**Background**

Makers of vehicle frames, trailers and farm machinery are short of welders. They buy complete welding cells from integrators, who need a six-axis arc welding robot arm with its own stand, wire supply, wire feeder and torch. One arm must cover a long frame without a travelling track.

**Goals**

- Carry 8 kg, torch included, with its centre of mass up to 100 mm ahead of the tool flange and 50 mm aside.
- Reach 2,028 mm from the vertical turning axis to the wrist centre.
- Weld with the nozzle vertical at seams 400 to 1,300 mm above the floor and 1,500 mm from the turning axis, with the torch body on either side of the seam.
- Swivel at least 300°, and turn the torch at least 480° about the flange axis.
- Axis speeds, from base to flange: 200, 200, 210, 430, 430 and 630°/s.
- Repeat within 0.1 mm at the flange (ISO 9283).
- Hold any position when power fails. An overrun of a main axis must not break the structure.
- Keep the torch cable from catching on clamps.

**Constraints**

- 1,000 a year; a middle-priced product.
- At most 300 kg installed, with a full spool. Floor fixings lie within a 750 mm square on concrete.
- 200 V three-phase, 1 kW mean power; IP54, among spatter and grinding dust.
- Takes a 15 kg D300 spool (EN ISO 544) of 1.2 mm wire, and a 350 A torch cable 28 mm across, bent to no less than 84 mm radius.
- Tool flange to ISO 9409-1-63-4-M6.
- The maker has machining, gear cutting, sheet metal, welding and painting. Suppliers offer castings, forgings, mouldings, extrusions, springs, heat treatment, drives and bearings.

---

**What the stretched arm asks of its joints**

The worst static case is the arm stretched level. I budget 20 kg for the lower arm, 25 for the elbow, 11 for the feeder, 12 for the forearm and 3 for the wrist. About the shoulder, J2, that gives (8 × 2.08 + 3 × 1.88 + 12 × 1.41 + 25 × 0.85 + 11 × 0.63 + 20 × 0.4) × 9.81, about 740 N m. About the elbow, J3, the same sum gives 210 N m. At the wrist the payload's centre is 206 mm from the J5 axis: 8 × 9.81 × 0.206 = 16 N m, or 17 with the head's own weight. J6 sees 8 × 9.81 × 0.05 = 4 N m. J1 carries no weight, but must swing about 120 kg m².

**Links, and why the arm stands on a column**

J2 lies 150 mm out from J1. The lower arm is 780 long, and the wrist centre lies 1,080 along and 200 above J3, which is 1,098 in a straight line. Together they reach 2,028 mm.

With the nozzle vertical, and 15 mm of free wire, the wrist centre is 485 above the seam and up to 199 further out. With the base on the floor, J2 would be 450 high, and the highest seam would need 2,045 mm from J2, where only 1,878 are available. Longer links would load J1 to J3 more. A 440 mm pedestal costs only steel and brings the need down to 1,789 mm.

A parallel linkage would move the elbow motor down to the shoulder, but it would hold J3 to less than 180°. I choose a plain serial arm, whose J3 turns 283° and can also swing the forearm over to the rear.

**A way through the wrist for a 28 mm cable**

A cable slung outside the forearm swings into clamps. It therefore runs along the J4 axis in a pipe of 32 bore and enters a hollow flange. The J4 spindle has a 52 bore. Between the 36 mm pipe and a liner of 49 bore lies a 6.5 mm ring, which takes the wrist motors' 4 and 5 mm leads.

Motors at the elbow would need nested hollow shafts round that cable. I put both wrist motors in a bay on the forearm's side instead; their 1.7 kg add about 14 N m at J3. The head is held on one side only, so the cable can arch on the open side.

**Wire supply**

The spool sits on the turret: it turns with J1, but J2 doesn't lift it. The feeder sits on the elbow, with its rolls in line with the J4 axis, so the wire runs straight into the forearm. A feeder on the turret would save 11 kg at the elbow, but would push wire round two more moving joints.

**Drives, axis by axis**

I take 0.8 efficiency, and 0.7 for hypoids.

- **J1:** 1 kW through 74:34 spur gears and a 59:1 hollow cycloidal reducer, 128:1 in all. It gives 325 N m rated and 975 peak, full speed in about 0.4 s. The reducer's main bearings allow 2,850 N m, against an estimated tilt of 2,440.
- **J2:** 2 kW at 141:1. It gives 6.4 × 141 × 0.8 = 720 N m rated, just under the 740 needed; the peak is 1,960. Its bearings allow 2,150 N m, and J1 can put 975 into them.
- **J3:** 1 kW at 126:1, held to the reducer's 245 N m rating, against 210. Its bearings allow 784 N m.
- **J4:** 0.4 kW through two spur stages, 51.5:1, for 50 N m against about 19, with the one-sided wrist's own weight. Two angular contact bearings 64 mm apart carry the forearm's 170 N m, about 2.7 kN each.
- **J5 and J6:** 0.2 kW each, through spur and hypoid gears at 60:1, and at 33:1 with a mitre pair. They give 20 and 11 N m against 17 and 4. J6's torque also reacts on J5, which can raise its 17 to 21. Crossed roller bearings carry both joints. The J6 motor also turns with J5: with J5's 39:26 spur pair, J6 would fall to about 370°/s while J5 runs at full speed against it. J6 therefore has 34:31 teeth. Its pinion, 0.6 × 33 = 19.8 mm across, would all but touch a pocket of 20 like J5's, so it gets one of 23.

**Taking the play out of J4**

Spur gears leave room for the cable and suit a shop that cuts gears, but they have backlash. A thin scissor gear beside the last wheel is turned against it by four springs: 4 × 133 N × 47 mm = 25 N m, more than the static 19. The first stage keeps 0.10 mm of play, or 0.36 mrad at J4.

**Stops that bend before the castings break**

At full stretch and speed the arm holds ½ × 120 × 3.49² = 730 J. A hard pin would pass that shock into the iron. J1 and J2 therefore stop on soft S355 pins 22 mm across, which slide out for renewal. At J1's peak torque the pin sees 975 / 0.14 = 7.0 kN on a 44 mm lever, or 295 MPa, below yield. J2's peak puts 1,960 / 0.113 = 17 kN on its pin, on a lever of 15 to 24 mm: 250 to 400 MPa, so that pin may bend slightly. In an overrun a pin folds and should take about 750 J. J3 has a hardened pin with a polyurethane cap.

**Materials and how the pieces are made**

Base and turret are sand-cast in ductile iron. J2 doesn't lift them, so their weight costs no torque there. Lower arm, elbow and forearm are sand-cast in aluminium A356. At 1,000 a year patterns pay, and the castings bring hollow sections, bosses and cable ways in one piece. They have mostly 1.5° of draft, and 3 mm of stock on machined faces. The tilting head's crossing cylinders have no draft, so it is investment-cast.

The forearm is three short castings, each bolted from inside through its open end. Spur gears are 16MnCr5, hobbed and case-hardened. Hypoids and mitres are bought as lapped pairs and shimmed into mesh. The large covers are moulded in ABS with 3 mm walls; thermoformed sheet would lack the screw bosses. Brackets and most plates are laser-cut.

**Cables and hoses**

The motor trunk, welding cable and feeder line rise through J1 in a sleeve whose liner has a 49 bore. They follow the lower arm behind and over a plate, and loop at the elbow for J3. The motor trunk and the wrist motors' leads are gripped at both ends of their twisting length, so their plugs carry no pull. In the base, the welding cable and feeder line only pass through grommets; J1 twists them too, so they need clamps there.

**Assembly and service**

The pedestal is anchored first, then come base, J1 reducer, turret, J2 and lower arm. Elbow and wrist are built on the bench and fitted as units. The forearm goes on from root to head, then come the leads, the guide pipe and last the wrist. The J4 motor draws out of its pinion once the torch cable is unplugged, the gear oil is drained, the side and rear plates and the motor's screws are off and the pinion's set screw is slack. The turret cover comes off only after the spool and its carrier.

**Check against the brief**

- **Payload and reach:** reach met, 2,028 mm. Peak torque carries 8 kg there, but for a long hold J2's rated torque is some 20 N m short, and J5's about 1 N m in its worst pose. Long pauses go on the brake; motor heating is to be tested. Slow welds in such poses can't use the brake: their longest time has to be worked out, or both motors must be stronger.
- **Seams:** all within reach, 1,789 of 1,878 mm at the worst corner. At the lowest seam, with the torch body on the robot's side, J5 is only about 5° off straight, where J4 and J6 must turn fast: smooth welding there is to be tested.
- **Swivel and torch turn:** met, 340° and 540°. The torch cable's life in twist is to be tested.
- **Speeds:** met. J2's motor needs 200 / 6 × 141 = 4,700 of its 5,000 rpm, those of J1 and J3 to J5 less. With J5 at full speed against J6, the J6 motor needs 30 × 34/31 × (105 + 72) = 5,820 of its 6,000 rpm.
- **Repeatability:** to be tested. On reversal, J4's first stage can move the torch tip 0.36 mrad × 0.51 m = 0.18 mm. At the flange that is 0.04, and the 0.14 mm of play in J1's spur pair adds 0.14 / 55.5 / 59 × 2,028 = 0.09: together 0.13. ISO 9283 approaches a pose from one side only, which should keep most of this play out of its figure; if the test still shows over 0.1, J1's pinion must mesh closer. Hard acceleration also overcomes the scissor springs.
- **Holding:** met. J2's brake gives 8 × 141 = 1,128 N m against 740; J5's gives 30 against 21.
- **Overrun:** missed on J1 and J2, and to be tested on all three main axes. A pin that folds at 900 N m still passes 900 / 0.044 × 0.14 = 2,900 N m at J1, and up to 900 / 0.015 × 0.113 = 6,800 at J2. That can overload the main bearings of the reducers, which must be inspected after an overrun. J1's stop loads J2's bearings, which allow only 2,150, and J2's stop tilts J1's, which allow 2,850, so both axes need stops that yield at a lower force over a longer way; force and stroke have to be worked out, and will cost J2 some swing. J1 needs at least 730 / 2,150 = 0.34 rad, or 19°, at each end; taken from its 340° that would leave 301 at best, so what the pin meets on the base must give way too, past the present ends. J3's hardened pin doesn't fold: the force that it passes into the aluminium elbow isn't shown, and must be worked out too. J4 to J6 have no hard stops.
- **Cable:** inside the forearm, but the arch at the wrist stays exposed: missed there. A smooth guard on the forearm head must shield it from the side; its shape has to be worked out for all of J5's travel, and may cost room at tight seams. Above and below, where the head swings, the arch stays open: to be tested among clamps. Its least radius is estimated at 87 mm against 84: to be tested.
- **Mass and floor:** an estimated 260 kg, to be weighed; fixings within 650 mm, met.
- **Supply and sealing:** the motors take 200 V. Mean power and IP54 are to be tested; motors, gearing and plugs are sealed, the covers over them are open. The feeder misses IP54: its case has louvres, and its rolls and live power block lie open. It needs a sealed door and a closed case.
- **Spool:** met: a 50 mm hub takes its 50.5 bore, and the cover has room for its 300 across and 103 wide.
- **Flange:** met. Screws, pin and 80 mm outer pilot fit. Tools that centre in the standard's recess would find no hold in the 45 mm cable passage, so its mouth narrows to the standard's 40 H7, which still passes the 28 mm cable. The liner is glued in from behind, up to that step.
- **Price:** not costed, so a middle price isn't shown; the cost at 1,000 a year has to be worked out.

The model below still has the plain pins as stops at J1 and J2, no guard at the wrist, no door on the feeder, louvres in its case and no clamps at the base's grommets. All these changes must be in before its release.

design.py (build123d, millimetres) builds the pieces and their assembly, and ends with product, the parts list, where each made piece names the folder of its shop programs. Part 1 of 5:

FILE: design.py
"""Six-axis hollow-wrist arc welding robot, 8 kg at 2,028 mm, on its pedestal with spool, wire feeder and torch."""
import functools
import math
from contextlib import contextmanager

from build123d import *


# ---------------------------------------------------------------- axes and pose
PEDESTAL_H = 440
J2_OUT, J2_UP = 150, 450
LOWER_ARM, J4_UP, FOREARM, FLANGE_OUT = 780, 200, 1080, 100
J2_POSE, J3_POSE, J5_POSE = -34, -13.5, -98
RANGES = {"J1": (-170, 170), "J2": (-95, 160), "J3": (-75, 208), "J4": (-200, 200), "J5": (-140, 140), "J6": (-270, 270)}

# ---------------------------------------------------------------- shop sizes
DRAFT, MOULD_DRAFT, STOCK = 1.5, 2, 3
LEAD_IN, TIGHT, SLIP = 0.5, 0.03, 0.04  # chamfer of a fit; interference and play on the diameter
WIDE_SLIP, SPIGOT_SLIP, SNUG = 0.15, 0.1, 0.01  # play of pilots over 150 across, and of milled spigots; interference of bearing rings (k5, N7)
WIDE_TIGHT = 0.08  # interference of the J4 gear, on 64
FLOAT = 0.3  # end room of a bearing whose shaft is located elsewhere
SHIM = 0.5  # middle size of a shim that is chosen at assembly
NIP = 0.2  # gap under a cover that clamps a bearing's outer ring, which may be 0.12 narrow
THINNING = {0.6: 0.05, 1: 0.07, 1.5: 0.07}  # of a spur tooth, by module: a mesh bears 0.14 or 0.19 of growth, run-out and centre error
STOP_PIN, STOP_CAP = 20, 30
STOP_SEAT = STOP_PIN - TIGHT
STOPPER_D = 22  # of J1 and J2, in S355: it bends at 630 to 900 N m and takes 750 J before it slips its lug
COVER_WALL, TOOLING_D = 3, 7
LINER_COLLAR, LINER_COLLAR_T = 1.5, 1  # of the nylon cable bush in J1
INSIDE_R, OUTSIDE_R, SHUT_OFF = COVER_WALL / 2, 1.5 * COVER_WALL, 3  # corners of moulded walls; lean of the steps in their parting
EDGE_BREAK = 0.4  # of cut edges that a hand meets, on pieces that aren't tumbled
THIN, SHEET, STRAP, PLATE, SLAB = 1.9, 3.04, 4.76, 7.94, 19.05
PITCH = {3: 0.5, 4: 0.7, 5: 0.8, 6: 1, 8: 1.25, 10: 1.5, 12: 1.75, 16: 2}
CLEAR = {3: 3.4, 4: 4.5, 5: 5.5, 6: 6.6, 8: 9, 10: 11, 12: 13.5, 16: 18}
COARSE = {5: 5.8, 6: 7, 8: 10}  # ISO 273
HEAD = {3: 5.5, 4: 7, 5: 8.5, 6: 10, 8: 13, 10: 16, 12: 18, 16: 24}
SINK = {3: 6.5, 4: 8, 5: 10, 6: 11, 8: 15, 10: 18, 12: 20, 16: 32}
KEYS = {8: (2, 1.0), 10: (3, 1.4), 14: (5, 2.3), 15: (5, 2.3), 16: (5, 2.3), 22: (6, 2.8), 64: (6, 2.8)}  # shaft: key width, depth in the hub
WASHERS = {8: (8.4, 16, 1.6), 10: (10.5, 20, 2)}  # ISO 7089, 300 HV
CORD, GROOVE_W, GROOVE_H = 2, 2.8, 1.6  # O-rings in faces

# ---------------------------------------------------------------- pedestal and base
FOOT_W, FOOT_STUDS, COLUMN_W, COLUMN_WALL, COLUMN_R, TOP_W = 465, 190, 203.2, 6.35, 20, 290
PAD_IN, PAD_OUT, PAD_W, PAD_STUD, PACKING_IN = 190, 325, 124, 280, 298
PLATE_TOOLING = 75
BASE_W, BASE_BOLTS, BASE_FOOT, BASE_H, BASE_ROOF, BASE_WALL = 283, 125, 16, 220, 197, 8
PANEL_X, PANEL_HALF, PANEL_Z = -113, 90, (48, 194)
PLUG_AT, BATTERY_AT, GROMMETS = (-55, 126), (42, 140), ((-8, 100), (35, 82))
J1_STOP_R, J1_SHELF_Z, J1_LUG_Z, J1_LUG_HALF, J1_BOSS_HALF, J1_SOCKET_Z = 140, 215, 236, 11.5, 28, (280, 322)

# ---------------------------------------------------------------- J1 and turret inside
J1_CASE_D, J1_CARRIER_D, J1_FLOOR, J1_FACE, J1_INPUT_D, J1_INPUT_TOP = 222, 172, 183, 272, 92, 294
J1_CUP_D, J1_CUP_FLOOR, J1_RATIO = 194, 20, 59
CUP_RIBS, CUP_RIB_W = (0, 65, 295), 26
J1_BEARING_Z, J1_CARRIER_BOLTS, J1_CASE_BOLTS = 307, 61, 100
J1_CASE_SEAL, J1_FLOOR_SEALS = 180, (58, 90, 154)  # inside the case screws; on the sleeve, and on both sides of the carrier screws
J1_MODULE, J1_TEETH, J1_MOTOR_WAY = 1.5, (34, 74), 150
J1_CENTRES, J1_PINION_ROOM = J1_MODULE * sum(J1_TEETH) / 2, J1_MODULE * (J1_TEETH[0] + 6)
SLEEVE_D, SLEEVE_BORE, SLEEVE_FLANGE, SKIRT_Z, DECK_Z, LEDGE_Z = 55, 51, 64, 268, 328, 349
SLEEVE_H, SLEEVE_SEAL_Z = DECK_Z + 2 - J1_FLOOR, J1_BEARING_Z + 11
TRUNK_D, BUNDLE_D, TIE_WAY, TIE_W = 27, 45, 75, 20
J2_WALL, J2_WEB, J2_STOP_R, J2_STOP_WAYS, J2_STOP_Y = 12, 10, 113, (215, 260), -27
J2_SOCKET, J2_STOP_OUT, J2_STOP_BACK = 40, 33, 26
LID_Y, LID_FOOT, COVER_END = -42, 356, 212
LID_SCREWS = ((-168, 385), (-130, 545.4), (-20, 570.2))
LID_BOSS = 11
EYE_BOLTS = ((-150, -72, LEDGE_Z - 1), (167, 0, 542))
DECK_TOOLING = ((120, 85), (-125, 90), (-150, 40), (-108, -78))
SPOOL_PAD_Y, SPOOL_PLATE_Y, SPOOL_BOLTS, SPOOL_AT = 124, 215, ((-105, 316), (-60, 316)), (-102, 395)
CONDUIT_AT, CONDUIT_WAY = (-200, 575), 200

# ---------------------------------------------------------------- lower arm
ARM_PART_Y, HUB_FACE_Y, HUB_SEAT_Y, HUB_OUT_Y, ARM_PAD_Y = -104, -68, -108, -118, -181
CARRIER_Y = {"J2": -82, "J3": -72}
J2_HUB_R, J3_HUB_R, CHANNEL_Y = 80, 70, -146
J3_LUG_WAYS, J3_STOP_AT, HUB_PIN_X = (-115, -61), (93, 44), 56.5
ARM_ROWS = [(0, -78, 78, -114, -73), (60, -77, 79, -146, -74), (120, -66, 73, -173, -81), (180, -56, 64, -178, -92), (240, -52, 58, -178, -99),
            (300, -50, 55, -178, -100), (360, -48, 53, -178, -100), (420, -47, 53, -178, -100), (480, -46, 55, -178, -100),
            (540, -46, 57, -178, -100), (600, -46, 60, -175, -98), (660, -51, 63, -139, -90), (720, -62, 67, -116, -78),
            (750, -66, 68, -113, -75), (780, -68, 68, -113, -73)]  # along the arm: back, front, outer face, inner face
ARM_MID, ARM_CORE_HOLES, ARM_PADS, ARM_PAD_X, CLAMP_Z = 5, (290, 530), (190, 583), 33, 128
TIE_HOLES = ((25, 225), (-14, 173), (24, 173), (-14, 144), (-14, 552), (24, 552))  # in the harness plate, for cable ties
HUB_COVER_Y, HUB_COVER_BOSS = (-124, -215), 1.5
J2_COVER_D, J2_COVER_RISE, J2_COVER_SCREWS = 118, 13, ((-37, 0), (37, 0))
POST_H, RUBBER_WASHER = HUB_SEAT_Y - HUB_COVER_Y[1] + HUB_COVER_BOSS, 2
POST_SHOULDER = POST_H - HUB_COVER_BOSS - COVER_WALL - 0.8 * RUBBER_WASHER

# ---------------------------------------------------------------- reducers and motors
# Outside sizes and ratings are those of the catalogue class; pilots, bolt circles and O-ring grooves are laid out here
REDUCERS = {  # flange and body (across, long), carrier, pilot, case screws (radius, count, size), carrier screws' radius, its dowel (radius, angle, size), length, O-ring bores
    "J2": dict(flange=(189, 18), body=(156, 53), carrier=130, pilot=150, ring=(87.5, 16, 8), bolts=48, dowel=(56, 0, 8), length=70, seals=(156, 60), motor=130),
    "J3": dict(flange=(133, 38), body=(133, 49), carrier=96, pilot=100, ring=(60, 12, 6), bolts=35, dowel=(41, 18, 6), length=56, seals=(104, 44), motor=90)}
J2_BOSS_D = REDUCERS["J2"]["flange"][0] + 3
MOTORS = {  # by frame: pilot, bolt circle, shaft, flange, stator, brake and encoder lengths, rotor, O-ring bore
    130: dict(pilot=110, circle=145, shaft=(22, 45), flange=14, stator=118, brake=36, encoder=32, rotor=68, seal=116),
    90: dict(pilot=80, circle=100, shaft=(14, 36), flange=10, stator=96, brake=30, encoder=26, rotor=46, seal=82),
    60: dict(pilot=50, circle=70, shaft=(14, 20), flange=9, stator=54, brake=18, encoder=16, rotor=34),
    40: dict(pilot=30, circle=46, shaft=(8, 18), flange=6, stator=85, brake=30, encoder=20, rotor=18)}
MOTOR_PILOT_H, MOTOR_COLLAR, WRIST_COLLAR, PLUG_H = 2.5, 5, 9, 13

# ---------------------------------------------------------------- elbow and J4 inside
J3_FACE_Y, J3_MOTOR_Y, CHEEK_Y, SIDE_Y, FEEDER_PAD_Z = -16, 8, -60, 60, 84
BOX_HALF, BOX_FLAT, BOX_BACK, BOX_WALL, BOX_SPLIT, BOX_FRONT = 74, 39, 88, 146, 160, 205
J4_MODULES, J4_FIRST, J4_FINAL = (0.6, 1), (18, 124), (17, 127)
COUNTER_Z = J4_UP - J4_MODULES[1] * sum(J4_FINAL) / 2
J4_MOTOR_Z, J4_MOTOR_X = COUNTER_Z - J4_MODULES[0] * sum(J4_FIRST) / 2, 134
J4_BORE, J4_REAR_X, J4_FRONT_X, J4_GEAR_X, J4_WHEEL_X, J4_NOSE_D, J4_NOSE_X = 52, 120, 184, 152, 168, 80, 211
J4_TRACK_X, J4_SEALS_X, J4_ABUTMENT_D = J4_REAR_X + 12, (138, 197), 71
J4_SPACER_D, J4_SPACER_T = 65, 3
COUNTER_X, J4_PINION_HUB = (138, 179), 28
SCISSOR_X, SCISSOR_BORE, SCISSOR_PLAY, SCISSOR_PIN = 148, 62, 0.1, 6
SPRING_R, SPRING_WAYS, SPRING_SLOT, SPRING_Z = 47, (45, 135, 225, 315), 8, 4.2
J4_SPRING = dict(wire=1.5, outer=7.6, active_coils=6, free_length=19.5, fitted_length=16)  # 133 N each: 25 N m between the two gears
WRENCH_HOLE, WRENCH_WAYS = 6, (90, 270)  # for the pin wrench that winds the scissor gear on
GEAR_COVER_SCREWS = [(s * y, z) for s in (-1, 1) for y, z in ((36, J4_UP + 67), (67, J4_UP - 36), (49, 100), (48, 24))]
J3_COVER_EARS, J3_COVER_Y = ((-54, 54), (50, -62)), (11, 166)
FEEDER_Z, FEEDER_FRONT, FEEDER_BACK, FEEDER_FOOT, FEEDER_Y = FEEDER_PAD_Z + PLATE, -50, -330, 13, (29, 125)
DRIVE_Y, ROLL_XS, ROLL_D, WIRE_D, STUD_X = (5, 17), (-145, -190), 35, 1.2, -83

# ---------------------------------------------------------------- forearm
TUBE_HALF, TUBE_FLAT, TUBE_WALL, TUBE_PART_Y = 54, 26, 5.5, -27
SEAMS, SEAM_GAP, SPIGOT_D, SPIGOT_H, TUBE_FLANGE, TUBE_BOLTS = (208, 410, 620, 925), 0.5, 100, 3, 14, 40.5
ROOT_BORE, TUBE_BORE, TUBE_MOUTH, TUBE_SPOT = J4_BORE + 3, 66, 92, 93
TUBE_PADS, TUBE_PAD_Y, TUBE_PAD_Z = ((226, 378), (444, 595)), -62, 25
BAY_HALF, BAY_Y, BAY_RIM, SIDE_COVER_Y, MOUTH_X, LEFT_PAD_X = 57, (-88, -34), 51, -100, 800, 680
SIDE_SCREWS = [*((x, z) for x in (677, 740, 805, 872) for z in (-BAY_RIM, BAY_RIM)), (629, -36), (629, 36)]
SIDE_THREADS = [(SEAMS[3] - 9, z) for z in (-36, 36)]
PIPE_D, PIPE_WALL, PIPE_X, PIPE_BUSH_D, PIPE_BUSH_T, HOLDER_D, HOLDER_T = 36, 2, (80, 646), 44, 4, 70, 8  # the torch cable's guide pipe
LINER_X, LEAD_R, CLIP_D, CLIP_WALL, CLIP_TAIL = (107, 626), 21.25, 12, 1.5, 14  # the wrist motors' leads lie between pipe and liner

# ---------------------------------------------------------------- wrist inside
MOTOR_PLATE_T, WRIST_FLANGE_T, WRIST_R, WRIST_Y, WRIST_PART_Y = 20, 10, 50, (-101, -60), -64
WRIST_BACK = SEAMS[3] + MOTOR_PLATE_T + THIN
WRIST_MODULE, WRIST_FACE, END_WASHER_T = 0.6, 9.5, THIN
WRIST_TEETH = {"J5": (26, 39), "J6": (31, 34)}  # the J6 motor also turns with J5, so its pair gears down less
WRIST_POCKETS = {"J5": 20, "J6": 23}  # for the pinions
WRIST_CENTRES = WRIST_MODULE * sum(WRIST_TEETH["J5"]) / 2  # both pairs have 65 teeth
SHAFTS = {"J5": (-80.5, -22), "J6": (-83, 22)}
HYPOIDS = {"J5": dict(teeth=40, lead=4, way=1), "J6": dict(teeth=30, lead=5.7, way=-1)}  # way: the ring's teeth look outward or inward
HYPOID_R, HYPOID_FACE, HYPOID_PINION_R, HYPOID_TIP, HYPOID_ROOT = 33.5, 9, 4.5, 1, 1.2
SPUR_X, DUPLEX_X, SHAFT_FRONT_X, SHAFT_END_X, SHAFT_BORE = SEAMS[3] + WRIST_COLLAR, 1014, 1030, 1043, 28
SPUR_KEY_X = SPUR_X + 1.4
CROSS_BEARINGS, CROSS_FLANGE_Z, CROSS_KEY_Z, CROSS_NUT_Z, HUB_NOSE = (45, 72), 38, 82, 98.5, 37
WRIST_SCREWS = [(-33.5, -24), (-33.5, 24), *((y, z) for y in (-48, -80) for z in (-BAY_RIM, BAY_RIM))]
WRIST_COVER_T, WRIST_MOUTH = 7, 79
MITRE_MODULE, MITRE_TEETH, MITRE_FACE, MITRE_ROOM, MITRE_BACKLASH = 2, 34, 7, 73, 0.02
HEAD_FACE_Y, HEAD_CLEAR, HEAD_FACE_X, J5_RACE_Y, J6_BORE = -46, 23, 60, -68, 45
FLANGE_MOUTH, FLANGE_MOUTH_X = 40, FLANGE_OUT - 10  # H7, centres the tool; the liner ends behind it
HEAD_BOSS_X, HEAD_SEAL_X, HEAD_FLOOR_Y, J6_RACE_X, FLANGE_BOLTS = 16, 18, -30.5, (57, 65), 26.75

# ---------------------------------------------------------------- torch
MOUNT_H, SENSOR_H, NECK_IN = 30, 132, 30
NECK_D, NECK_WALL, NECK_RUN, NECK_R, NECK_BEND, NECK_END, NECK_SLEEVE = 15.875, 3.175, 32, 200, 34, 32, 19
NECK_SPIGOT, PLUG_TIP, PLUG_D, PLUG_SEAL_Z = NECK_D - 2 * NECK_WALL - 0.1, 14, 16, 5
DIFFUSER_H, NOZZLE_H, TORCH_PITCH = 24, 58, 1

X, Y, Z = Vector(1, 0, 0), Vector(0, 1, 0), Vector(0, 0, 1)
FLOOR = Location()
L1 = Pos(0, 0, PEDESTAL_H)
L2 = L1 * Pos(J2_OUT, 0, J2_UP) * Rot(0, J2_POSE, 0)
L3 = L2 * Pos(0, 0, LOWER_ARM) * Rot(0, -J3_POSE, 0)
L4 = L3 * Pos(0, 0, J4_UP)
L5 = L4 * Pos(FOREARM, 0, 0) * Rot(0, -J5_POSE, 0)
CUT = Mode.SUBTRACT


# ================================================================ sketches and features
def polar(r, angle, about=(0, 0)):
    return about[0] + r * math.cos(math.radians(angle)), about[1] + r * math.sin(math.radians(angle))


def ring(r, angles, about=(0, 0), first=0):
    """Points on a circle: at the angles listed, or so many evenly spaced."""
    return [polar(r, first + a, about) for a in ([360 * k / angles for k in range(angles)] if isinstance(angles, int) else angles)]


def square(half_u, half_v, about=(0, 0)):
    return [(about[0] + a * half_u, about[1] + b * half_v) for a, b in ((-1, -1), (1, -1), (1, 1), (-1, 1))]


def octagon(half, flat, about=(0, 0)):
    quarter = ((half, flat), (flat, half), (-flat, half), (-half, flat))
    return [(about[0] + s * u, about[1] + s * v) for s in (1, -1) for u, v in quarter]


def on(axis, level, point):
    """A sketch point in space. Sketches across X are drawn in (y, z), across Y in (x, z), across Z in (x, y)."""
    u, v = point
    return Vector(level, u, v) if axis.X else Vector(u, level, v) if axis.Y else Vector(u, v, level)


def across(axis, level):
    return Plane.YZ.offset(level) if axis.X else Plane.XZ.offset(-level) if axis.Y else Plane.XY.offset(level)


def spot(at, axis=Z, toward=None):
    """A place at a point, with its z along the axis and its x toward a direction."""
    return Plane(at, x_dir=toward or (Y if abs(axis.X) > 0.9 else X) - axis * axis.dot(Y if abs(axis.X) > 0.9 else X), z_dir=axis).location


def outline(points, r=0):
    """A closed sketch through the points, its corners rounded by r or by a point's third number."""
    area = sum(a[0] * b[1] - a[1] * b[0] for a, b in zip(points, [*points[1:], points[0]]))
    with BuildSketch() as sketch:
        Polygon(*[p[:2] for p in (points if area > 0 else points[::-1])], align=None)
        for p in points:
            if radius := p[2] if len(p) > 2 else r:
                fillet(sketch.vertices().sort_by_distance((*p[:2], 0))[0], radius)
    return sketch.face()


def oblong(u0, u1, v0, v1, r=0):
    return outline([(u0, v0), (u1, v0), (u1, v1), (u0, v1)], r)


def disc(d, at=(0, 0)):
    return Pos(*at) * Face(Wire.make_circle(d / 2))


def merged(*faces, less=()):
    with BuildSketch() as sketch:
        add(faces)
        if less:
            add(less, mode=CUT)
    return sketch.face()


def slab(face, axis, start, end):
    """The sketch extruded between two levels along an axis."""
    return Solid.extrude(across(axis, start) * face, axis * (end - start))


def rod(d, axis, start, end, at=(0, 0)):
    return Solid.make_cylinder(d / 2, abs(end - start), Plane(spot(on(axis, min(start, end), at), axis)))


def drafted(face, axis, parting, *ends, r=0, draft=DRAFT):
    """The sketch extruded from the parting to each end, with draft, and with its end edges rounded by r."""
    halves = []
    for end in ends:
        half = Solid.extrude_taper(face, (0, 0, abs(end - parting)), draft)
        if r:
            half = half.fillet(r, half.faces().sort_by(Axis.Z)[-1].edges())
        halves.append(half.mirror(Plane.XY) if (end < parting) != bool(axis.Y) else half)
    return across(axis, parting) * (halves[0].fuse(*halves[1:]) if halves[1:] else halves[0])


def spun(profile):
    """A solid turned about Z from points (radius, z); a third number chamfers that corner."""
    points = []
    for before, here, after in zip([profile[-1], *profile], profile, [*profile[1:], profile[0]]):
        corner = Vector(here[0], 0, here[1])
        points += [corner + (Vector(p[0], 0, p[1]) - corner).normalized() * here[2] for p in (before, after)] if len(here) > 2 else [corner]
    return Solid.revolve(Face(Wire.make_polygon(points)), 360, Axis.Z)


def bush(bore, d, start, end):
    return spun([(bore / 2, start), (d / 2, start), (d / 2, end), (bore / 2, end)])


FEATURES = []  # the machined features of the piece last built, in its own coordinates
HOLES = {}  # each piece's screw, pin and port holes, as the joints between pieces lay them out


def turned(outside, inside=None):
    """A turned blank from steps (diameter, from, to), outside and inside. Ends and mouths get a lead-in."""
    def side(steps, sign):
        points = []
        for k, (d, start, end) in enumerate(steps):
            for z, other in ((start, k - 1), (end, k + 1)):
                drop = sign * (d - steps[other][0]) / 2 if 0 <= other < len(steps) else 1
                points.append((d / 2, z, LEAD_IN) if d and drop >= 0.9 else (d / 2, z))
        return points
    inside = inside or [(0, outside[0][1], outside[-1][2])]
    FEATURES.append(dict(kind="turned", outside=side(outside, 1), inside=side(inside, -1)))
    add(spun(side(outside, 1) + side(inside, -1)[::-1]))


def turned_groove(d, across_shaft, start, width):
    """A groove for a circlip or an O-ring, d across its floor."""
    FEATURES.append(dict(kind="groove", d=d, start=start, end=start + width, width=width))
    add(bush(d, across_shaft + 1, start, start + width), mode=CUT)


def face_off(axis, level, u0, u1, v0, v1, r=0):
    """Mills a face that looks along the axis; with r it is a pocket with round corners."""
    FEATURES.append(dict(kind="pocket" if r else "face", axis=axis, at=on(axis, level, (u0, v0)), to=on(axis, level, (u1, v1)), r=r))
    add(Solid.extrude(across(axis, level) * oblong(u0, u1, v0, v1, r), axis * 2 * STOCK), mode=CUT)


def seat(axis, level, d, depth, at=(0, 0), cored=0, fit=False):
    """A round seat with its floor at the level and its mouth depth further along the axis; a fit has a lead-in."""
    FEATURES.append(dict(kind="seat", axis=axis, at=on(axis, level, at), d=d, depth=depth, cored=cored, fit=fit))
    mouth = [(d / 2, depth - LEAD_IN), (d / 2 + LEAD_IN, depth)] if fit else [(d / 2, depth)]
    add(spot(on(axis, level, at), axis) * spun([(0, 0), (d / 2, 0), *mouth, (0, depth)]), mode=CUT)


def channel(axis, level, inner, d, depth):
    """A milled ring between two diameters, with its floor at the level."""
    FEATURES.append(dict(kind="channel", axis=axis, at=on(axis, level, (0, 0)), inner=inner, d=d, depth=depth))
    add(spot(on(axis, level, (0, 0)), axis) * bush(inner, d, 0, depth), mode=CUT)


def slot(axis, start, end, width, depth):
    """A milled slot with round ends about two points of its floor."""
    FEATURES.append(dict(kind="slot", axis=axis, at=start, to=end, d=width, depth=depth))
    with BuildSketch() as sketch:
        SlotCenterToCenter((end - start).length, width)
    add(spot((start + end) / 2, axis, end - start) * slab(sketch.face(), Z, 0, depth), mode=CUT)


def spigot(axis, level, d, height, clear):
    """A round register that stands on a shoulder at the level."""
    FEATURES.append(dict(kind="spigot", axis=axis, at=on(axis, level, (0, 0)), d=d, depth=height, clear=clear))
    profile = [(d / 2, 0), (clear / 2, 0), (clear / 2, height), (d / 2 - LEAD_IN, height), (d / 2, height - LEAD_IN)]
    add(spot(on(axis, level, (0, 0)), axis) * spun(profile), mode=CUT)


def back_face(axis, level, d, through, at=(0, 0)):
    """A spot face on the far side of a wall, cut through its bore or past its edge from the side that the axis points to."""
    FEATURES.append(dict(kind="back", axis=axis, at=on(axis, level, at), d=d, through=through, depth=2 * STOCK))
    add(spot(on(axis, level, at), -axis) * rod(d, Z, 0, 2 * STOCK), mode=CUT)


def break_mouths(axis, level, points, d):
    """Chamfers the mouths of holes that stay open to the hand."""
    for place in (spot(on(axis, level, at), -axis) for at in points):
        add(place * spun([(0, -1), (d / 2 + EDGE_BREAK + 1, -1), (d / 2 - EDGE_BREAK, 2 * EDGE_BREAK), (0, 2 * EDGE_BREAK)]), mode=CUT)
        rim = place * Rot(180, 0, 0) * Edge.make_circle(d / 2)
        FEATURES.append(dict(kind="edge", axis=axis, at=rim @ 0, run=[rim]))


def break_along(axis, run):
    """Chamfers a chain of edges that has the metal on its right."""
    for e in run:
        section = [e @ 0 + axis.cross(e % 0) * out + axis * up for out, up in ((-EDGE_BREAK - 1, 1), (1, 1), (1, -EDGE_BREAK - 1))]
        add(Solid.sweep(Face(Wire.make_polygon(section)), e), mode=CUT)
    FEATURES.append(dict(kind="edge", axis=axis, at=run[0] @ 0, run=run))


def break_edge(part, axis, level, start=None, end=None, rank=1):
    """Chamfers the outline of the largest face at that level, or the next in rank: all round, or clockwise from one sketch point to another."""
    face = sorted((f for f in part.faces().filter_by(across(axis, level)) if abs((f.center() - on(axis, level, (0, 0))).dot(axis)) < 0.001), key=lambda f: f.area)[-rank]
    run = [e.reversed() if face.is_inside(e @ 0.5 + axis.cross(e % 0.5) * 0.1) else e for e in face.outer_wire().order_edges()]
    if (run[-1] @ 1 - run[0] @ 0).length > 0.01:
        run.reverse()
    if start:
        ends = [face.outer_wire().closest_points(on(axis, level, at))[0] for at in (start, end)]
        first, last = (min(range(len(run)), key=lambda k: run[k].distance_to(at)) for at in ends)
        run = (run * 2)[first:first + (last - first) % len(run) + 1]
        for k, e in enumerate(run):
            a, b = e @ 0 if k else ends[0], e @ 1 if k < len(run) - 1 else ends[1]
            run[k] = Edge.make_line(a, b) if e.geom_type == GeomType.LINE else Edge.make_three_point_arc(a, e @ 0.5, b)
    if start or len(run) == 1:
        break_along(axis, run)
    else:
        chamfer(face.outer_wire().edges(), EDGE_BREAK)
        FEATURES.append(dict(kind="edge", axis=axis, at=run[0] @ 0, run=run))


def key_seat(d, start, length, side=X):
    """A closed keyseat on one side of a shaft along Z (DIN 6885)."""
    width, rise = KEYS[d]
    floor = d / 2 + rise - 0.2 - width
    slot(side, side * floor + Z * (start + width / 2), side * floor + Z * (start + length - width / 2), width, d / 2 - floor + 0.1)


def key_on(d, start, length):
    width, rise = KEYS[round(d)]
    with BuildSketch() as sketch:
        with Locations((0, start + length / 2)):
            SlotOverall(length, width, rotation=90)
    return slab(sketch.face(), X, round(d) / 2 + rise - 0.2 - width, round(d) / 2 + rise - 0.2)


def keyway(d, start, end):
    width, rise = KEYS[d]
    FEATURES.append(dict(kind="keyway", w=width, to=d / 2 + rise, start=start, end=end))
    add(slab(oblong(0, d / 2 + rise, -width / 2, width / 2), Z, start, end), mode=CUT)


def half_tooth(module, teeth, r, backlash):
    """Half the angle, in degrees, that a 20 degree involute tooth spans at the radius r."""
    pitch, involute = module * teeth / 2, lambda a: math.tan(a) - a
    base = pitch * math.cos(math.radians(20))
    return math.degrees((math.pi * module / 2 - backlash) / (2 * pitch) + involute(math.radians(20)) - involute(math.acos(min(base / r, 1))))


def spur_teeth(module, teeth, start, end):
    """Cuts involute teeth into a blank along Z; one tooth points along +X."""
    backlash, pitch = THINNING[module], module * teeth / 2
    FEATURES.append(dict(kind="teeth", module=module, teeth=teeth, start=start, end=end, backlash=backlash))
    root, past = pitch - 1.25 * module, pitch + 1.1 * module
    foot = max(root, pitch * math.cos(math.radians(20)))
    edges = []
    for k in range(teeth):
        flank = lambda side, n=k: [Vector(*polar(r, 360 * n / teeth + side * half_tooth(module, teeth, r, backlash))) for r in (root, foot, pitch, past)]
        up, down = flank(-1), flank(1)
        edges += [Edge.make_three_point_arc(*up[1:]), Edge.make_line(up[3], down[3]), Edge.make_three_point_arc(*down[:0:-1])]
        path = [down[1], down[0], *flank(-1, k + 1)[:2]] if foot > root else [down[0], flank(-1, k + 1)[0]]
        edges += [Edge.make_line(a, b) for a, b in zip(path, path[1:])]
    add(slab(Face(Wire.make_circle(past + 1), [Wire(edges)]), Z, start, end), mode=CUT)


def hole_depths(hole):
    """Depth of the thread and of the drilled hole under it."""
    pitch = PITCH[hole["d"]]
    return hole["depth"] + 2 * pitch, hole["depth"] + 4 * pitch


def drill(name, bought=False):
    """All screw, pin and port holes of a piece. Blind holes end in the drill's point."""
    cutters = []
    for hole in HOLES.get(name, []):
        r, depth = hole["d"] / 2, hole["depth"]
        if hole["kind"] == "sink":
            profile = [(0, 0), (r, 0), (r, depth), (0, depth)]
        elif hole["kind"] == "tap" and not bought:
            (thread, drilled), core = hole_depths(hole), r - PITCH[hole["d"]] / 2
            profile = [(0, hole["over"]), (r, hole["over"]), (r, -thread), (core, -thread), (core, -drilled), (0, -drilled - 0.36 * core)]
        else:
            depth += 1.5 * PITCH[hole["d"]] if hole["kind"] == "tap" else 0
            profile = [(0, hole["over"]), (r, hole["over"]), (r, -depth), (0, -depth - 0.36 * r * (not bought))]
        cutters.append((hole["kind"], spot(hole["at"], hole["axis"]) * spun(profile)))
        FEATURES.append(hole)
    for kind in ("sink", "tap", "ream", "hole"):
        if batch := [solid for k, solid in cutters if k == kind]:
            add(batch, mode=CUT)


def folded(flat, thickness, start, angle, radius):
    """Sheet on z = 0 whose part beyond y = start is bent up by the angle."""
    allowance = math.radians(angle) * (radius + (0.38 if radius <= thickness else 0.43) * thickness)
    zone = (flat & oblong(-999, 999, start, start + allowance)).bounding_box()
    FEATURES.append(dict(kind="fold", flat=flat, line=start + allowance / 2, span=(zone.min.X, zone.max.X), angle=angle, radius=radius))
    hinge = Axis((0, start, thickness + radius), X)
    add(slab((flat & oblong(-999, 999, -999, start)).face(), Z, 0, thickness))
    add(Solid.revolve(across(Y, start) * oblong(zone.min.X, zone.max.X, 0, thickness), angle, hinge))
    add(slab(Pos(0, -allowance) * (flat & oblong(-999, 999, start + allowance, 999)).face(), Z, 0, thickness).rotate(hinge, angle))


def faceted(planes, r, inset=0):
    """The body behind a set of planes (point, outward normal), all edges rounded; with inset, the room inside its wall."""
    body = Solid.make_box(2000, 2000, 2000, Plane((-1000, -1000, -1000)))
    for point, normal in planes:
        normal = Vector(normal).normalized()
        body = body.split(Plane(Vector(point) - normal * inset, z_dir=normal), Keep.BOTTOM)
    return body.fillet(r - inset, body.edges())


def blended(first, second, r):
    """Two bodies as one, with a fillet in the crease where they cross."""
    body = first.fuse(second)
    return body.fillet(r, [e for e in body.edges() if all(part.shell().distance_to(e @ 0.5) < 0.001 for part in (first, second)) and is_crease(body, e)])


def is_crease(body, edge):
    at = edge @ 0.5
    normals = [f.normal_at(at) for f in body.faces() if edge in f.edges()]
    return normals[0].get_angle(normals[-1]) > 1 and body.is_inside(at + (normals[0] - normals[-1]).normalized() * 0.1)


def leaning(angle, lean):
    """The normal of a wall that looks this way in the (x, z) plane and leans toward +Y."""
    x, z = polar(math.cos(math.radians(lean)), angle)
    return Vector(x, math.sin(math.radians(lean)), z)


# ================================================================ pedestal
def flat_piece(name, sketch, thickness, chamfered=False, mouths=None):
    with BuildPart() as part:
        extrude(sketch, thickness)
        if chamfered:
            break_edge(part, -Z, 0)
            break_edge(part, Z, thickness)
        drill(name)
        if mouths:
            break_mouths(*mouths)
    return part.part


def make_foot_plate():
    return flat_piece("Foot plate", outline(square(FOOT_W / 2, FOOT_W / 2), 12), SLAB, chamfered=True)


def make_column():
    with BuildPart() as part:
        with BuildSketch():
            RectangleRounded(COLUMN_W, COLUMN_W, COLUMN_R)
            RectangleRounded(COLUMN_W - 2 * COLUMN_WALL, COLUMN_W - 2 * COLUMN_WALL, COLUMN_R - COLUMN_WALL, mode=CUT)
        extrude(amount=PEDESTAL_H - 2 * SLAB)
    return part.part


def make_top_plate():
    return flat_piece("Top plate", merged(outline(square(TOP_W / 2, TOP_W / 2), 14), less=[disc(60)]), SLAB, chamfered=True, mouths=(-Z, 0, square(BASE_BOLTS, BASE_BOLTS), 16))  # vent


def make_floor_pad():
    return flat_piece("Floor pad", oblong(PAD_IN - PAD_STUD, PAD_OUT - PAD_STUD, -PAD_W / 2, PAD_W / 2, 3), SLAB)


def make_packing():
    return flat_piece("Packing", oblong(PACKING_IN - PAD_STUD, PAD_OUT - PAD_STUD, 12 - PAD_W / 2, PAD_W / 2 - 12, 3), SLAB)


# ================================================================ base and J1
def stop_lug():
    """The solid lug that the J1 stopper meets, on a shelf that widens into the roof."""
    with BuildPart() as part:
        add(drafted(outline([(-160, -22, 8), (-112, -58, 8), (-80, -58), (-80, 58), (-112, 58, 8), (-160, 22, 8)]), Z, BASE_ROOF, J1_SHELF_Z))
        add(drafted(oblong(-154, -114, -J1_LUG_HALF, J1_LUG_HALF, 4), Z, J1_SHELF_Z, J1_LUG_Z + STOCK))
        fillet(part.faces().filter_by(Axis.Z).sort_by(Axis.Z)[1].inner_wires()[0].edges(), 3)
    return part.part


@functools.cache
def base_body():
    with BuildPart() as part:
        add(drafted(outline(square(BASE_W / 2, BASE_W / 2), 16), Z, -STOCK, BASE_FOOT + 2, r=3))
        cone = Solid.make_cone(132, 116, 216)
        add(cone.fillet(6, cone.edges().sort_by(Axis.Z)[-1:]) & drafted(oblong(-113, 150, -150, 150), Z, 0, 216))
        add(drafted(oblong(-114, 20, -110, 110, 20), Z, 0, 207, r=8))
        foot = next(f for f in part.faces().filter_by(Axis.Z) if abs(f.center().Z - BASE_FOOT - 2) < 0.1)
        fillet(foot.inner_wires()[0].edges(), 5)
        add(drafted(disc(J1_CARRIER_D + 18), Z, 210, BASE_H + STOCK))
        add(slab(oblong(-PANEL_HALF, PANEL_HALF, *PANEL_Z, 6), X, PANEL_X - STOCK, -100))
        add(stop_lug())
        add(drafted(disc(J1_CARRIER_D - 5), Z, BASE_H + STOCK + 1, J1_FLOOR + STOCK), mode=CUT)  # the reducer's cup
    return part.part


@functools.cache
def base_room():
    with BuildPart() as part:
        cone = Solid.make_cone(132 - BASE_WALL, 117 - BASE_WALL, BASE_ROOF + 5, Plane((0, 0, -5)))
        add(cone.fillet(12, cone.edges().sort_by(Axis.Z)[-1:]) & slab(oblong(-96, 150, -150, 150), Z, -5, 216))
        add(drafted(oblong(-105, 12, -102, 102, 14), Z, -5, BASE_ROOF - 3, r=6))
        add(slab(oblong(14 - PANEL_HALF, PANEL_HALF - 14, PANEL_Z[0] + 14, PANEL_Z[1] - 12, 8), X, -120, -80))
        under = J1_FLOOR - J1_CUP_FLOOR
        add(drafted(disc(J1_CUP_D), Z, BASE_ROOF + 1, under, r=6), mode=CUT)
        for angle in CUP_RIBS:  # they tie the cup to the wall, and feed its floor as it freezes
            add(drafted(oblong(80, 124, -CUP_RIB_W / 2, CUP_RIB_W / 2).rotate(Axis.Z, angle), Z, BASE_ROOF + 1, under - 1, r=4), mode=CUT)
        add(slab(oblong(-110, -70, -58, 58), Z, PANEL_Z[1] - 12, BASE_ROOF + 1), mode=CUT)  # backs the stop lug's shelf
        add(spun([(0, under - 1), (38, under - 1), (SLEEVE_D / 2 - 1.5, under + 12), (SLEEVE_D / 2 - 1.5, J1_FLOOR + 6), (0, J1_FLOOR + 6)]))
    return part.part


def make_base():
    with BuildPart() as part:
        add(base_body())
        add(base_room(), mode=CUT)
        face_off(-Z, 0, -143, 143, -143, 143)
        face_off(Z, J1_LUG_Z, -156, -112, -J1_LUG_HALF - 1, J1_LUG_HALF + 1)
        face_off(Z, BASE_H, -97, 97, -97, 97)
        seat(Z, J1_FLOOR + 4, J1_CARRIER_D, BASE_H - J1_FLOOR - 4, cored=J1_CARRIER_D - 8, fit=True)
        seat(Z, J1_FLOOR, J1_CARRIER_D, 4, cored=SLEEVE_D - 3)
        seat(Z, J1_FLOOR - 3, SLEEVE_FLANGE + 0.4, 3, cored=SLEEVE_D - 3)
        face_off(-X, PANEL_X, -PANEL_HALF - 8, PANEL_HALF + 8, PANEL_Z[0] - 6, PANEL_Z[1] + 2, r=10)
        drill("Base")
    return part.part


def make_connector_plate():
    windows = [outline(square(17, 43, PLUG_AT), 3), disc(12, BATTERY_AT), *(disc(24, at) for at in GROMMETS)]
    return flat_piece("Connector plate", merged(oblong(-PANEL_HALF, PANEL_HALF, *PANEL_Z, 6), less=windows), STRAP)


def make_cable_sleeve():
    with BuildPart() as part:
        turned([(SLEEVE_FLANGE, 0, 3), (SLEEVE_D, 3, SLEEVE_H)], [(SLEEVE_BORE, 0, SLEEVE_H)])
    return part.part


def make_tie_bracket():
    with BuildPart() as part:
        folded(oblong(-TIE_W / 2, TIE_W / 2, -40, 25, 3), SHEET, -2 * SHEET, 90, SHEET)
        drill("Tie bracket")
    return part.part


def make_j1_centre_gear():
    with BuildPart() as part:
        turned([(J1_MODULE * (J1_TEETH[1] + 2), -2, 11), (69, 11, 13), (65, 13, 23)], [(J1_INPUT_D, -2, 0), (SLEEVE_D + 2, 0, 23)])
        spur_teeth(J1_MODULE, J1_TEETH[1], -2, 11)
        drill("J1 centre gear")
    return part.part


def make_j1_pinion():
    with BuildPart() as part:
        turned([(26, 0, 17), (J1_MODULE * (J1_TEETH[0] + 2), 17, 32)], [(14, 0, 32)])
        spur_teeth(J1_MODULE, J1_TEETH[0], 17, 32)
        keyway(14, 0, 32)
    return part.part


def stopper(name, length):
    """A soft steel pin that slides into its socket. It holds the drive's peak torque; in an overrun it bends, spares the castings, and is renewed."""
    with BuildPart() as part:
        turned([(STOPPER_D - SLIP, 0, length)])
        drill(name)
    return part.part


def make_j1_stopper():
    return stopper("J1 stopper", J1_SOCKET_Z[1] - J1_SHELF_Z - 3)


def make_j2_stopper():  # under its cap
    return stopper("J2 stopper", J2_SOCKET + J2_STOP_OUT)


# ================================================================ turret
J2_AT = (J2_OUT, J2_UP)
J1_MOTOR_AT = polar(J1_CENTRES, J1_MOTOR_WAY)
J2_STOPS = ring(J2_STOP_R, J2_STOP_WAYS, J2_AT)


@functools.cache
def turret_body():
    with BuildPart() as part:
        deck = spun([(0, 260), (118, 260), (123, 300), (123, 318), (112, 336), (0, 336)])
        shelf = slab(outline([(-178, 0, 0), (-173, -97), (-120, -101), (0, -101, 0), (0, SPOOL_PAD_Y + STOCK, 0), (-126, SPOOL_PAD_Y + STOCK)], 12), Z, 290, 360)
        add(deck & drafted(oblong(-130, 130, SKIRT_Z - 5, DECK_Z + 4), Y, 0, -130, 130))
        add(shelf & drafted(outline([(-190, 322), (-150, 300), (-40, 300), (-40, DECK_Z + 4), (-190, DECK_Z + 4)]), Y, 0, -130, 130))
        add(shelf & drafted(outline([(-190, 326), (-118, 326), (-128, LEDGE_Z + 4.5, 6), (-190, LEDGE_Z + 4.5)]), Y, 0, -130, 2))
        add(drafted(outline([(42, 300), (112, 288), (240, 394), (240, 532), (42, 532)], 14), Y, 0, -J2_WEB, J2_WEB, r=3))
        add(drafted(disc(J2_BOSS_D, J2_AT), Y, 0, -J2_WALL - STOCK, J2_WEB))
        add(drafted(outline(square(67, 67, J2_AT), 12), Y, 0, J2_WALL + STOCK))
        add(drafted(outline([(41, 320), (51, 320), (51, 488), (41, 488)], 3), Y, 0, -38))
        add(drafted(outline([(44, 310), (110, 290), (160, 332), (150, 360), (100, 372), (72, 408), (44, 408)], 8), Y, 0, -26, r=5))
        add(drafted(outline([(46, 300), (112, 294), (117, 320), (78, 342), (46, 350)], 8), Y, 0, -56, r=5))
        add(drafted(outline([(-50, 316), (140, 316), (156, DECK_Z + 3), (-50, DECK_Z + 3)]), Y, 0, SPOOL_PAD_Y - 1))  # floor under the cover
        add(drafted(oblong(100, J1_STOP_R + J1_BOSS_HALF, J1_SOCKET_Z[0] - STOCK, DECK_Z, 6), Y, 0, -J1_BOSS_HALF, J1_BOSS_HALF, r=4))  # stop boss
        for at in J2_STOPS:
            add(drafted(disc(42, at), Y, 0, J2_STOP_Y - STOCK, J2_STOP_BACK, r=2))
    return part.part


@functools.cache
def turret_room():  # gear chamber and cable way
    with BuildPart() as part:
        add(drafted(disc(146), Z, 258, 311, r=4))
        add(rod(J1_PINION_ROOM, Z, J1_FACE + 7, 336, J1_MOTOR_AT))
        add(rod(SLEEVE_D + 5, Z, 300, 336))
    return part.part

def make_turret():
    flat_y, deck = -100, lambda y: DECK_Z + 4 + y * math.tan(math.radians(DRAFT))
    with BuildPart() as part:
        add(turret_body())
        add(turret_room(), mode=CUT)
        face_off(-Z, SKIRT_Z, -124, 124, -124, 124)
        seat(-Z, J1_FACE, J1_CASE_D, J1_FACE - SKIRT_Z, cored=140, fit=True)
        seat(-Z, J1_BEARING_Z + 10 + FLOAT, 85, 6 + FLOAT, cored=SLEEVE_D + 5, fit=True)  # H7: the centre gear's bearing floats here
        seat(-Z, SLEEVE_SEAL_Z, 77, 1, cored=SLEEVE_D + 5)
        seat(-Z, SLEEVE_SEAL_Z + 8, 68, 8, cored=SLEEVE_D + 5, fit=True)
        seat(-Z, J1_SOCKET_Z[0], STOPPER_D + 10, STOCK + 1, (J1_STOP_R, 0))
        seat(-Z, J1_SOCKET_Z[1], STOPPER_D, J1_SOCKET_Z[1] - J1_SOCKET_Z[0], (J1_STOP_R, 0), fit=True)
        seat(Z, DECK_Z + 1, 48, 4, polar(BUNDLE_D / 2 + 20, TIE_WAY))
        seat(Z, DECK_Z, 120, 6, J1_MOTOR_AT, cored=J1_PINION_ROOM)
        seat(Z, DECK_Z - 3, MOTORS[90]["pilot"], 3, J1_MOTOR_AT, cored=J1_PINION_ROOM, fit=True)
        face_off(Z, LEDGE_Z, -182, -120, -108, 6)
        face_off(Z, DECK_Z - 2, -148, 166, 104, 138, r=10)  # clamping flats
        face_off(Z, DECK_Z - 2, -70, 70, -138, flat_y, r=10)
        seat(-Y, -J2_WALL, J2_BOSS_D + 1, 21, J2_AT)
        seat(-Y, -J2_WALL + 4.5, REDUCERS["J2"]["pilot"], 4.5, J2_AT, fit=True)
        for at in J2_STOPS:
            seat(-Y, J2_STOP_Y, STOP_CAP + 4, 12, at)
            seat(-Y, J2_STOP_Y + J2_SOCKET, STOPPER_D, J2_SOCKET, at, fit=True)
        face_off(Y, J2_WALL, J2_OUT - 70, J2_OUT + 70, J2_UP - 70, J2_UP + 70, r=10)
        seat(Y, J2_WALL - 3, MOTORS[130]["pilot"], 3, J2_AT, fit=True)
        seat(Y, -J2_WALL + 3.5, 44, 17.5, J2_AT)
        break_edge(part, -Z, SKIRT_Z)
        break_edge(part, Z, LEDGE_Z, (-130, -100), (-130, 2))
        break_edge(part, Z, DECK_Z - 2, (-133, 110), (-45, SPOOL_PAD_Y + STOCK))
        break_edge(part, Z, DECK_Z - 2, (-40, SPOOL_PAD_Y), (144, SPOOL_PAD_Y))
        break_edge(part, -Y, -J2_WALL, *ring(J2_BOSS_D / 2, (150, -76), J2_AT))  # from the rib to the stoppers' bosses
        break_along(Z, [Edge.make_line(*((x, flat_y, deck(flat_y)) for x in (60, -60)))])
        drill("Turret")
        for x, y in ring(J1_CASE_BOLTS, range(210, 301, 30)):  # the case screws' counterbores outside the cover
            break_mouths(Z, deck(y), [(x, y)], SINK[8])
    return part.part


COVER_TOP = ((0, J2_WALL, 532), leaning(90, MOULD_DRAFT))
COVER_CHIN = ((240, J2_WALL, 393), leaning(-50, MOULD_DRAFT))
COVER_BACK = ((-176, LID_Y, LEDGE_Z), leaning(180, 16) + Z * math.tan(math.radians(MOULD_DRAFT)))
COVER_SLOPE = ((-170, LID_Y, 515), leaning(135, 14))
COVER_SHARED = [COVER_BACK, COVER_SLOPE, ((0, LID_Y - 30, 0), -Y)]
COVER_BOX = [*COVER_SHARED, COVER_TOP, COVER_CHIN, ((240, J2_WALL, 0), leaning(0, MOULD_DRAFT)), ((0, J2_WALL, 330), leaning(-90, MOULD_DRAFT)),
             ((0, COVER_END, 0), Y), ((-20, COVER_END, 0), leaning(180, 51))]
COVER_HUMP = [*COVER_SHARED, ((0, LID_Y, 577), leaning(90, 4)), ((10, LID_Y, 577), leaning(37, 3)), ((0, 116, 540), Vector(0, 5, 1)), ((0, 0, 470), -Z)]


@functools.cache
def turret_cover_body(inset=0):
    hump = faceted(COVER_HUMP, 14, inset)
    roof, slope = (Plane(at, z_dir=normal) for at, normal in (COVER_TOP, COVER_SLOPE))
    foot = blended(roof * slab(disc(800), Z, -inset - 1, -inset), hump, INSIDE_R + inset) & roof * slab(disc(800), Z, -inset, COVER_WALL)
    with BuildPart() as part:
        add(faceted(COVER_BOX, 14, inset))
        add(hump)
        add(foot.split(slope.offset(-8), Keep.BOTTOM))  # the fillet round the hump ends where the roof falls away
    return part.part


def turret_cover_steps():
    """Where the turret's wall and its floor close the cover, the rim steps back; the mould's parting follows it."""
    return [drafted(oblong(38, 320, 250, 660), Y, J2_WALL + 0.5, LID_Y - 1, draft=-SHUT_OFF), drafted(oblong(-260, 172, 250, 338), Y, SPOOL_PAD_Y + 4, LID_Y - 1, draft=-SHUT_OFF)]


def make_turret_cover():
    with BuildPart() as part:
        add(turret_cover_body())
        add(turret_cover_body(COVER_WALL), mode=CUT)
        for at in LID_SCREWS:
            end = LID_Y + (LID_BOSS if at == LID_SCREWS[-1] else 50)  # the leaning walls swallow their bosses
            boss = outline(square(4.3, 9, (at[0], at[1] + 4.7)), 4.2) if at == LID_SCREWS[-1] else disc(8.6, at)
            add(drafted(boss, Y, LID_Y, end, draft=-0.6) & turret_cover_body(COVER_WALL / 2))
            add(rod(3.3, Y, LID_Y, end, at) & turret_cover_body(COVER_WALL + 0.3), mode=CUT)
        split(bisect_by=across(Y, LID_Y), keep=Keep.BOTTOM)
        for room in turret_cover_steps():
            add(room, mode=CUT)
        add(slab(oblong(-200, 60, 300, 354), Y, -60, 6), mode=CUT)
        drill("Turret cover")
    return part.part


LID_LINE = [(-176, LID_FOOT, 5), (-170, 515), (-108, 577), (10, 577), (31, 549), (31, LID_FOOT, 5)]
HOOD_LINE = [(-108, 330), (-116, 441), (-80, 516), (27, 516), (27, 330)]


@functools.cache
def turret_lid_body(inset=0):
    def tier(line, end, draft):
        sketch = outline(line, 14)
        sketch = Face(sketch.outer_wire().offset_2d(-inset)) if inset else sketch
        return drafted(sketch, Y, LID_Y, end + inset, draft=draft, r=OUTSIDE_R - inset)
    with BuildPart() as part:
        add(blended(tier(LID_LINE, LID_Y - 8, MOULD_DRAFT), tier(HOOD_LINE, LID_Y - 26, 18), INSIDE_R + inset))
        split(bisect_by=Plane((0, LID_Y, LID_FOOT - inset), z_dir=leaning(90, SHUT_OFF)))
    return part.part


def make_turret_lid():
    with BuildPart() as part:
        add(turret_lid_body())
        add(turret_lid_body(COVER_WALL), mode=CUT)
        for at in LID_SCREWS:
            add(drafted(disc(12, at), Y, LID_Y - 6, LID_Y))
        add(slab(outline([(-99, 350), (-97, 424), (-29, 425), (-12, 395), (-12, 350)], 4), Y, -80, -30), mode=CUT)
        drill("Turret lid")
    return part.part


def make_cover_bracket():
    angle = 90 + MOULD_DRAFT
    with BuildPart() as part:
        folded(oblong(-10, 10, -30, 19, 3), STRAP, -2 * STRAP * math.tan(math.radians(angle / 2)), angle, STRAP)
        drill("Cover bracket")
    return part.part


def make_spool_plate():
    return flat_piece("Spool plate", outline([(-148, 605), (-242, 572), (-114, 216), (-40, 216), (-40, 340)], 6), PLATE, chamfered=True)


def make_spool_spacer():
    with BuildPart() as part:
        turned([(22, 0, SPOOL_PLATE_Y - SPOOL_PAD_Y)], [(CLEAR[10], 0, SPOOL_PLATE_Y - SPOOL_PAD_Y)])
    return part.part


def make_conduit_arm():
    with BuildSketch() as sketch:
        add(outline([(-12, -17, 8), (122, -17, 16), (122, 17, 16), (-12, 17, 8)]))
        with Locations((25, 0)):
            SlotCenterToCenter(50, CLEAR[6], mode=CUT)
    return flat_piece("Conduit arm", sketch.face(), STRAP)


# ================================================================ lower arm
J3_AT = (0, LOWER_ARM)
ARM_TOOLING = [at for z in ARM_CORE_HOLES for at in ring(9, 3, (ARM_MID, z), 90)]  # for the fixture, later for cable ties


def arm_section(z, back, front, outer, inner):
    """Widest at the parting, with drafted flanks and bevelled edges."""
    lean_out, lean_in = 0.09 * (ARM_PART_Y - outer), 0.06 * (inner - ARM_PART_Y)
    side = [(lean_in + 4, inner), (lean_in, inner - 2.5), (0, ARM_PART_Y), (lean_out, outer + 4), (lean_out + 4, outer)]
    return Wire.make_polygon([*((back + dx, y, z) for dx, y in side), *((front - dx, y, z) for dx, y in side[::-1])])


@functools.cache
def lower_arm_body():
    with BuildPart() as part:
        add(Solid.make_loft([arm_section(*row) for row in ARM_ROWS]))
        for r, z in ((J2_HUB_R, 0), (J3_HUB_R, LOWER_ARM)):
            add(drafted(disc(2 * r, (0, z)), Y, ARM_PART_Y, HUB_OUT_Y, HUB_FACE_Y + STOCK, r=3))
        for x in (ARM_MID - ARM_PAD_X, ARM_MID + ARM_PAD_X):
            for z0, z1 in ((CLAMP_Z - 9, CLAMP_Z + 9), (ARM_PADS[0] - 10, ARM_PADS[0] + 28), (ARM_PADS[1] - 28, ARM_PADS[1] + 10)):
                add(drafted(oblong(x - 8, x + 8, z0, z1, 6), Y, -165, ARM_PAD_Y - STOCK))
        add(drafted(outline([*ring(90, (71, 109)), *ring(J2_STOP_R + 5, (109, 90, 71))], 3), Y, -90, -42, r=1))  # J2 stop lug
        lug = [*ring(90, (J3_LUG_WAYS[0], -88, J3_LUG_WAYS[1]), J3_AT), *ring(114, (J3_LUG_WAYS[1], -88, J3_LUG_WAYS[0]), J3_AT)]
        add(drafted(outline(lug, 3), Y, -91, HUB_FACE_Y + 2, r=1))  # J3 stop lug
        add(drafted(disc(142), Y, -190, HUB_SEAT_Y - STOCK, draft=9), mode=CUT)
        add(drafted(disc(100, (0, LOWER_ARM)), Y, -140, HUB_SEAT_Y - STOCK, draft=4), mode=CUT)
        add(drafted(oblong(ARM_MID - 24, ARM_MID + 24, 20, 700, 12), Y, -190, CHANNEL_Y, draft=4, r=6), mode=CUT)  # harness channel
    return part.part


@functools.cache
def lower_arm_room():
    with BuildPart() as part:
        rows = ARM_ROWS[2:-2]
        add(Solid.make_loft([Pos(0, 0, z) * oblong(back + 9, front - 9, max(outer + 12, -139), inner - 7, 6).outer_wire() for z, back, front, outer, inner in rows]))
        for z in ARM_CORE_HOLES:
            add(rod(32, Y, -120, -90, (ARM_MID, z)))
    return part.part


def make_lower_arm():
    with BuildPart() as part:
        add(lower_arm_body())
        add(lower_arm_room(), mode=CUT)
        for joint, r, z, spot_d in (("J2", J2_HUB_R, 0, 118), ("J3", J3_HUB_R, LOWER_ARM, 90)):
            seat(Y, HUB_FACE_Y, 2 * r + 2, 4, (0, z))
            seat(Y, CARRIER_Y[joint], REDUCERS[joint]["carrier"], HUB_FACE_Y - CARRIER_Y[joint], (0, z), fit=True)
            seat(-Y, HUB_SEAT_Y, spot_d, 7, (0, z))
        for z in (CLAMP_Z, *ARM_PADS):
            face_off(-Y, ARM_PAD_Y, -40, 50, z - 30, z + 30)
        for hub in (1, 2):
            break_edge(part, Y, HUB_FACE_Y, rank=hub)
        drill("Lower arm")
    return part.part


def make_harness_plate():
    return flat_piece("Harness plate", oblong(ARM_MID - 42, ARM_MID + 42, CLAMP_Z - 12, ARM_PADS[1] + 14, 5), SHEET, chamfered=True, mouths=(Z, SHEET, TIE_HOLES, CLEAR[5]))


def make_j2_hub_cover():
    return flat_piece("J2 hub cover", merged(disc(J2_COVER_D), less=[disc(18)]), THIN)  # hole over the grease port


HUB_COVER_LINE = [(-58, 58, 57), (58, 58, 57), (58, -62, 14), (28, -92, 14), (-28, -92, 14), (-58, -62, 14)]


@functools.cache
def hub_cover_body(inset=0):
    sketch = outline(HUB_COVER_LINE)
    sketch = Face(sketch.outer_wire().offset_2d(-inset)) if inset else sketch
    body = drafted(sketch, Z, 0, HUB_COVER_Y[0] - HUB_COVER_Y[1] - inset, draft=3, r=7 - inset)
    return body if inset else body.fuse(drafted(disc(28), Z, 90, HUB_COVER_Y[0] - HUB_COVER_Y[1] + HUB_COVER_BOSS, draft=20))


def make_hub_cover():
    with BuildPart() as part:
        add(hub_cover_body())
        add(hub_cover_body(COVER_WALL), mode=CUT)
        add(slab(outline([(-100, -1), (-52, -1), (-100, 14)]), X, -70, 70), mode=CUT)  # the rim follows the arm
        add(slab(outline([(-3.4, -1), (3.4, -1), (3.1, 7), (-3.1, 7)]), X, HUB_PIN_X - 5, HUB_PIN_X + 5), mode=CUT)  # notch for the arm's pin
        drill("Hub cover")
    return part.part


def make_cover_post():
    with BuildPart() as part:
        turned([(20, 0, POST_SHOULDER), (13, POST_SHOULDER, POST_H)], [(CLEAR[8], 0, POST_H)])
    return part.part


# ================================================================ elbow and J4
J4_AT, COUNTER_AT, J4_MOTOR_AT = (0, J4_UP), (0, COUNTER_Z), (0, J4_MOTOR_Z)
NECK_HALF, NECK_FOOT = 60, 8
OIL_GLASS_AT, OIL_GLASS_D, GLASS_SPOT = (141, J4_UP), 16, 1.75  # a sight glass has a spot face of so many thread diameters
ELBOW_THREADS = ((103, 181, -BOX_HALF - 2), (103, 207, -BOX_HALF - 2), (-28, 77, CHEEK_Y), (50, 72, CHEEK_Y), (107, 17, CHEEK_Y))  # M6, for accessories


@functools.cache
def elbow_casing_body():
    front = BOX_SPLIT + 4
    with BuildPart() as part:
        facets = outline(ring(BOX_HALF + BOX_FLAT, 4, J4_AT))
        add(drafted(oblong(BOX_BACK - 4, front, J4_UP - BOX_HALF, J4_UP + BOX_HALF + 1), Y, 0, -BOX_HALF, BOX_HALF) & slab(facets, X, 0, 200))
        cheek = [(-36, 68, 3), (20, 68, 20), (54, 48, 20), (70, NECK_FOOT, 4), (front, NECK_FOOT), (front, 170), (92, 170), (92, 100), (48, 94, 4), (40, FEEDER_PAD_Z + 3), (-36, FEEDER_PAD_Z + 3)]
        add(drafted(outline(cheek), Y, 0, CHEEK_Y, SIDE_Y))
        add(drafted(outline([(-69, -71, 56), (70, -71, 8), (70, 72), (-69, 72, 24)], 14), Y, 0, J3_FACE_Y + 2, J3_COVER_Y[0], r=2))
        add(drafted(disc(135), Y, 0, J3_FACE_Y - 2))
        add(drafted(outline([(62, -65), (102, -64), (106, NECK_FOOT + 1), (front - 5, NECK_FOOT + 1), (front - 5, 36), (61, 36)], 7), Y, 0, J3_FACE_Y + 2, 66, r=4))
        add(drafted(outline([(72, -63), (101, -62), (105, 20), (72, 20)], 7), Y, 0, -52, r=4))
        add(drafted(oblong(95, 111, 172, 216, 5), Y, -70, -BOX_HALF - 2))  # accessory pad
    return part.part


def gear_room(grow=0):
    return merged(disc(136 + grow, J4_AT), disc(82 + grow, COUNTER_AT), outline(square(33 + grow / 2, 33 + grow / 2, J4_MOTOR_AT), 8))
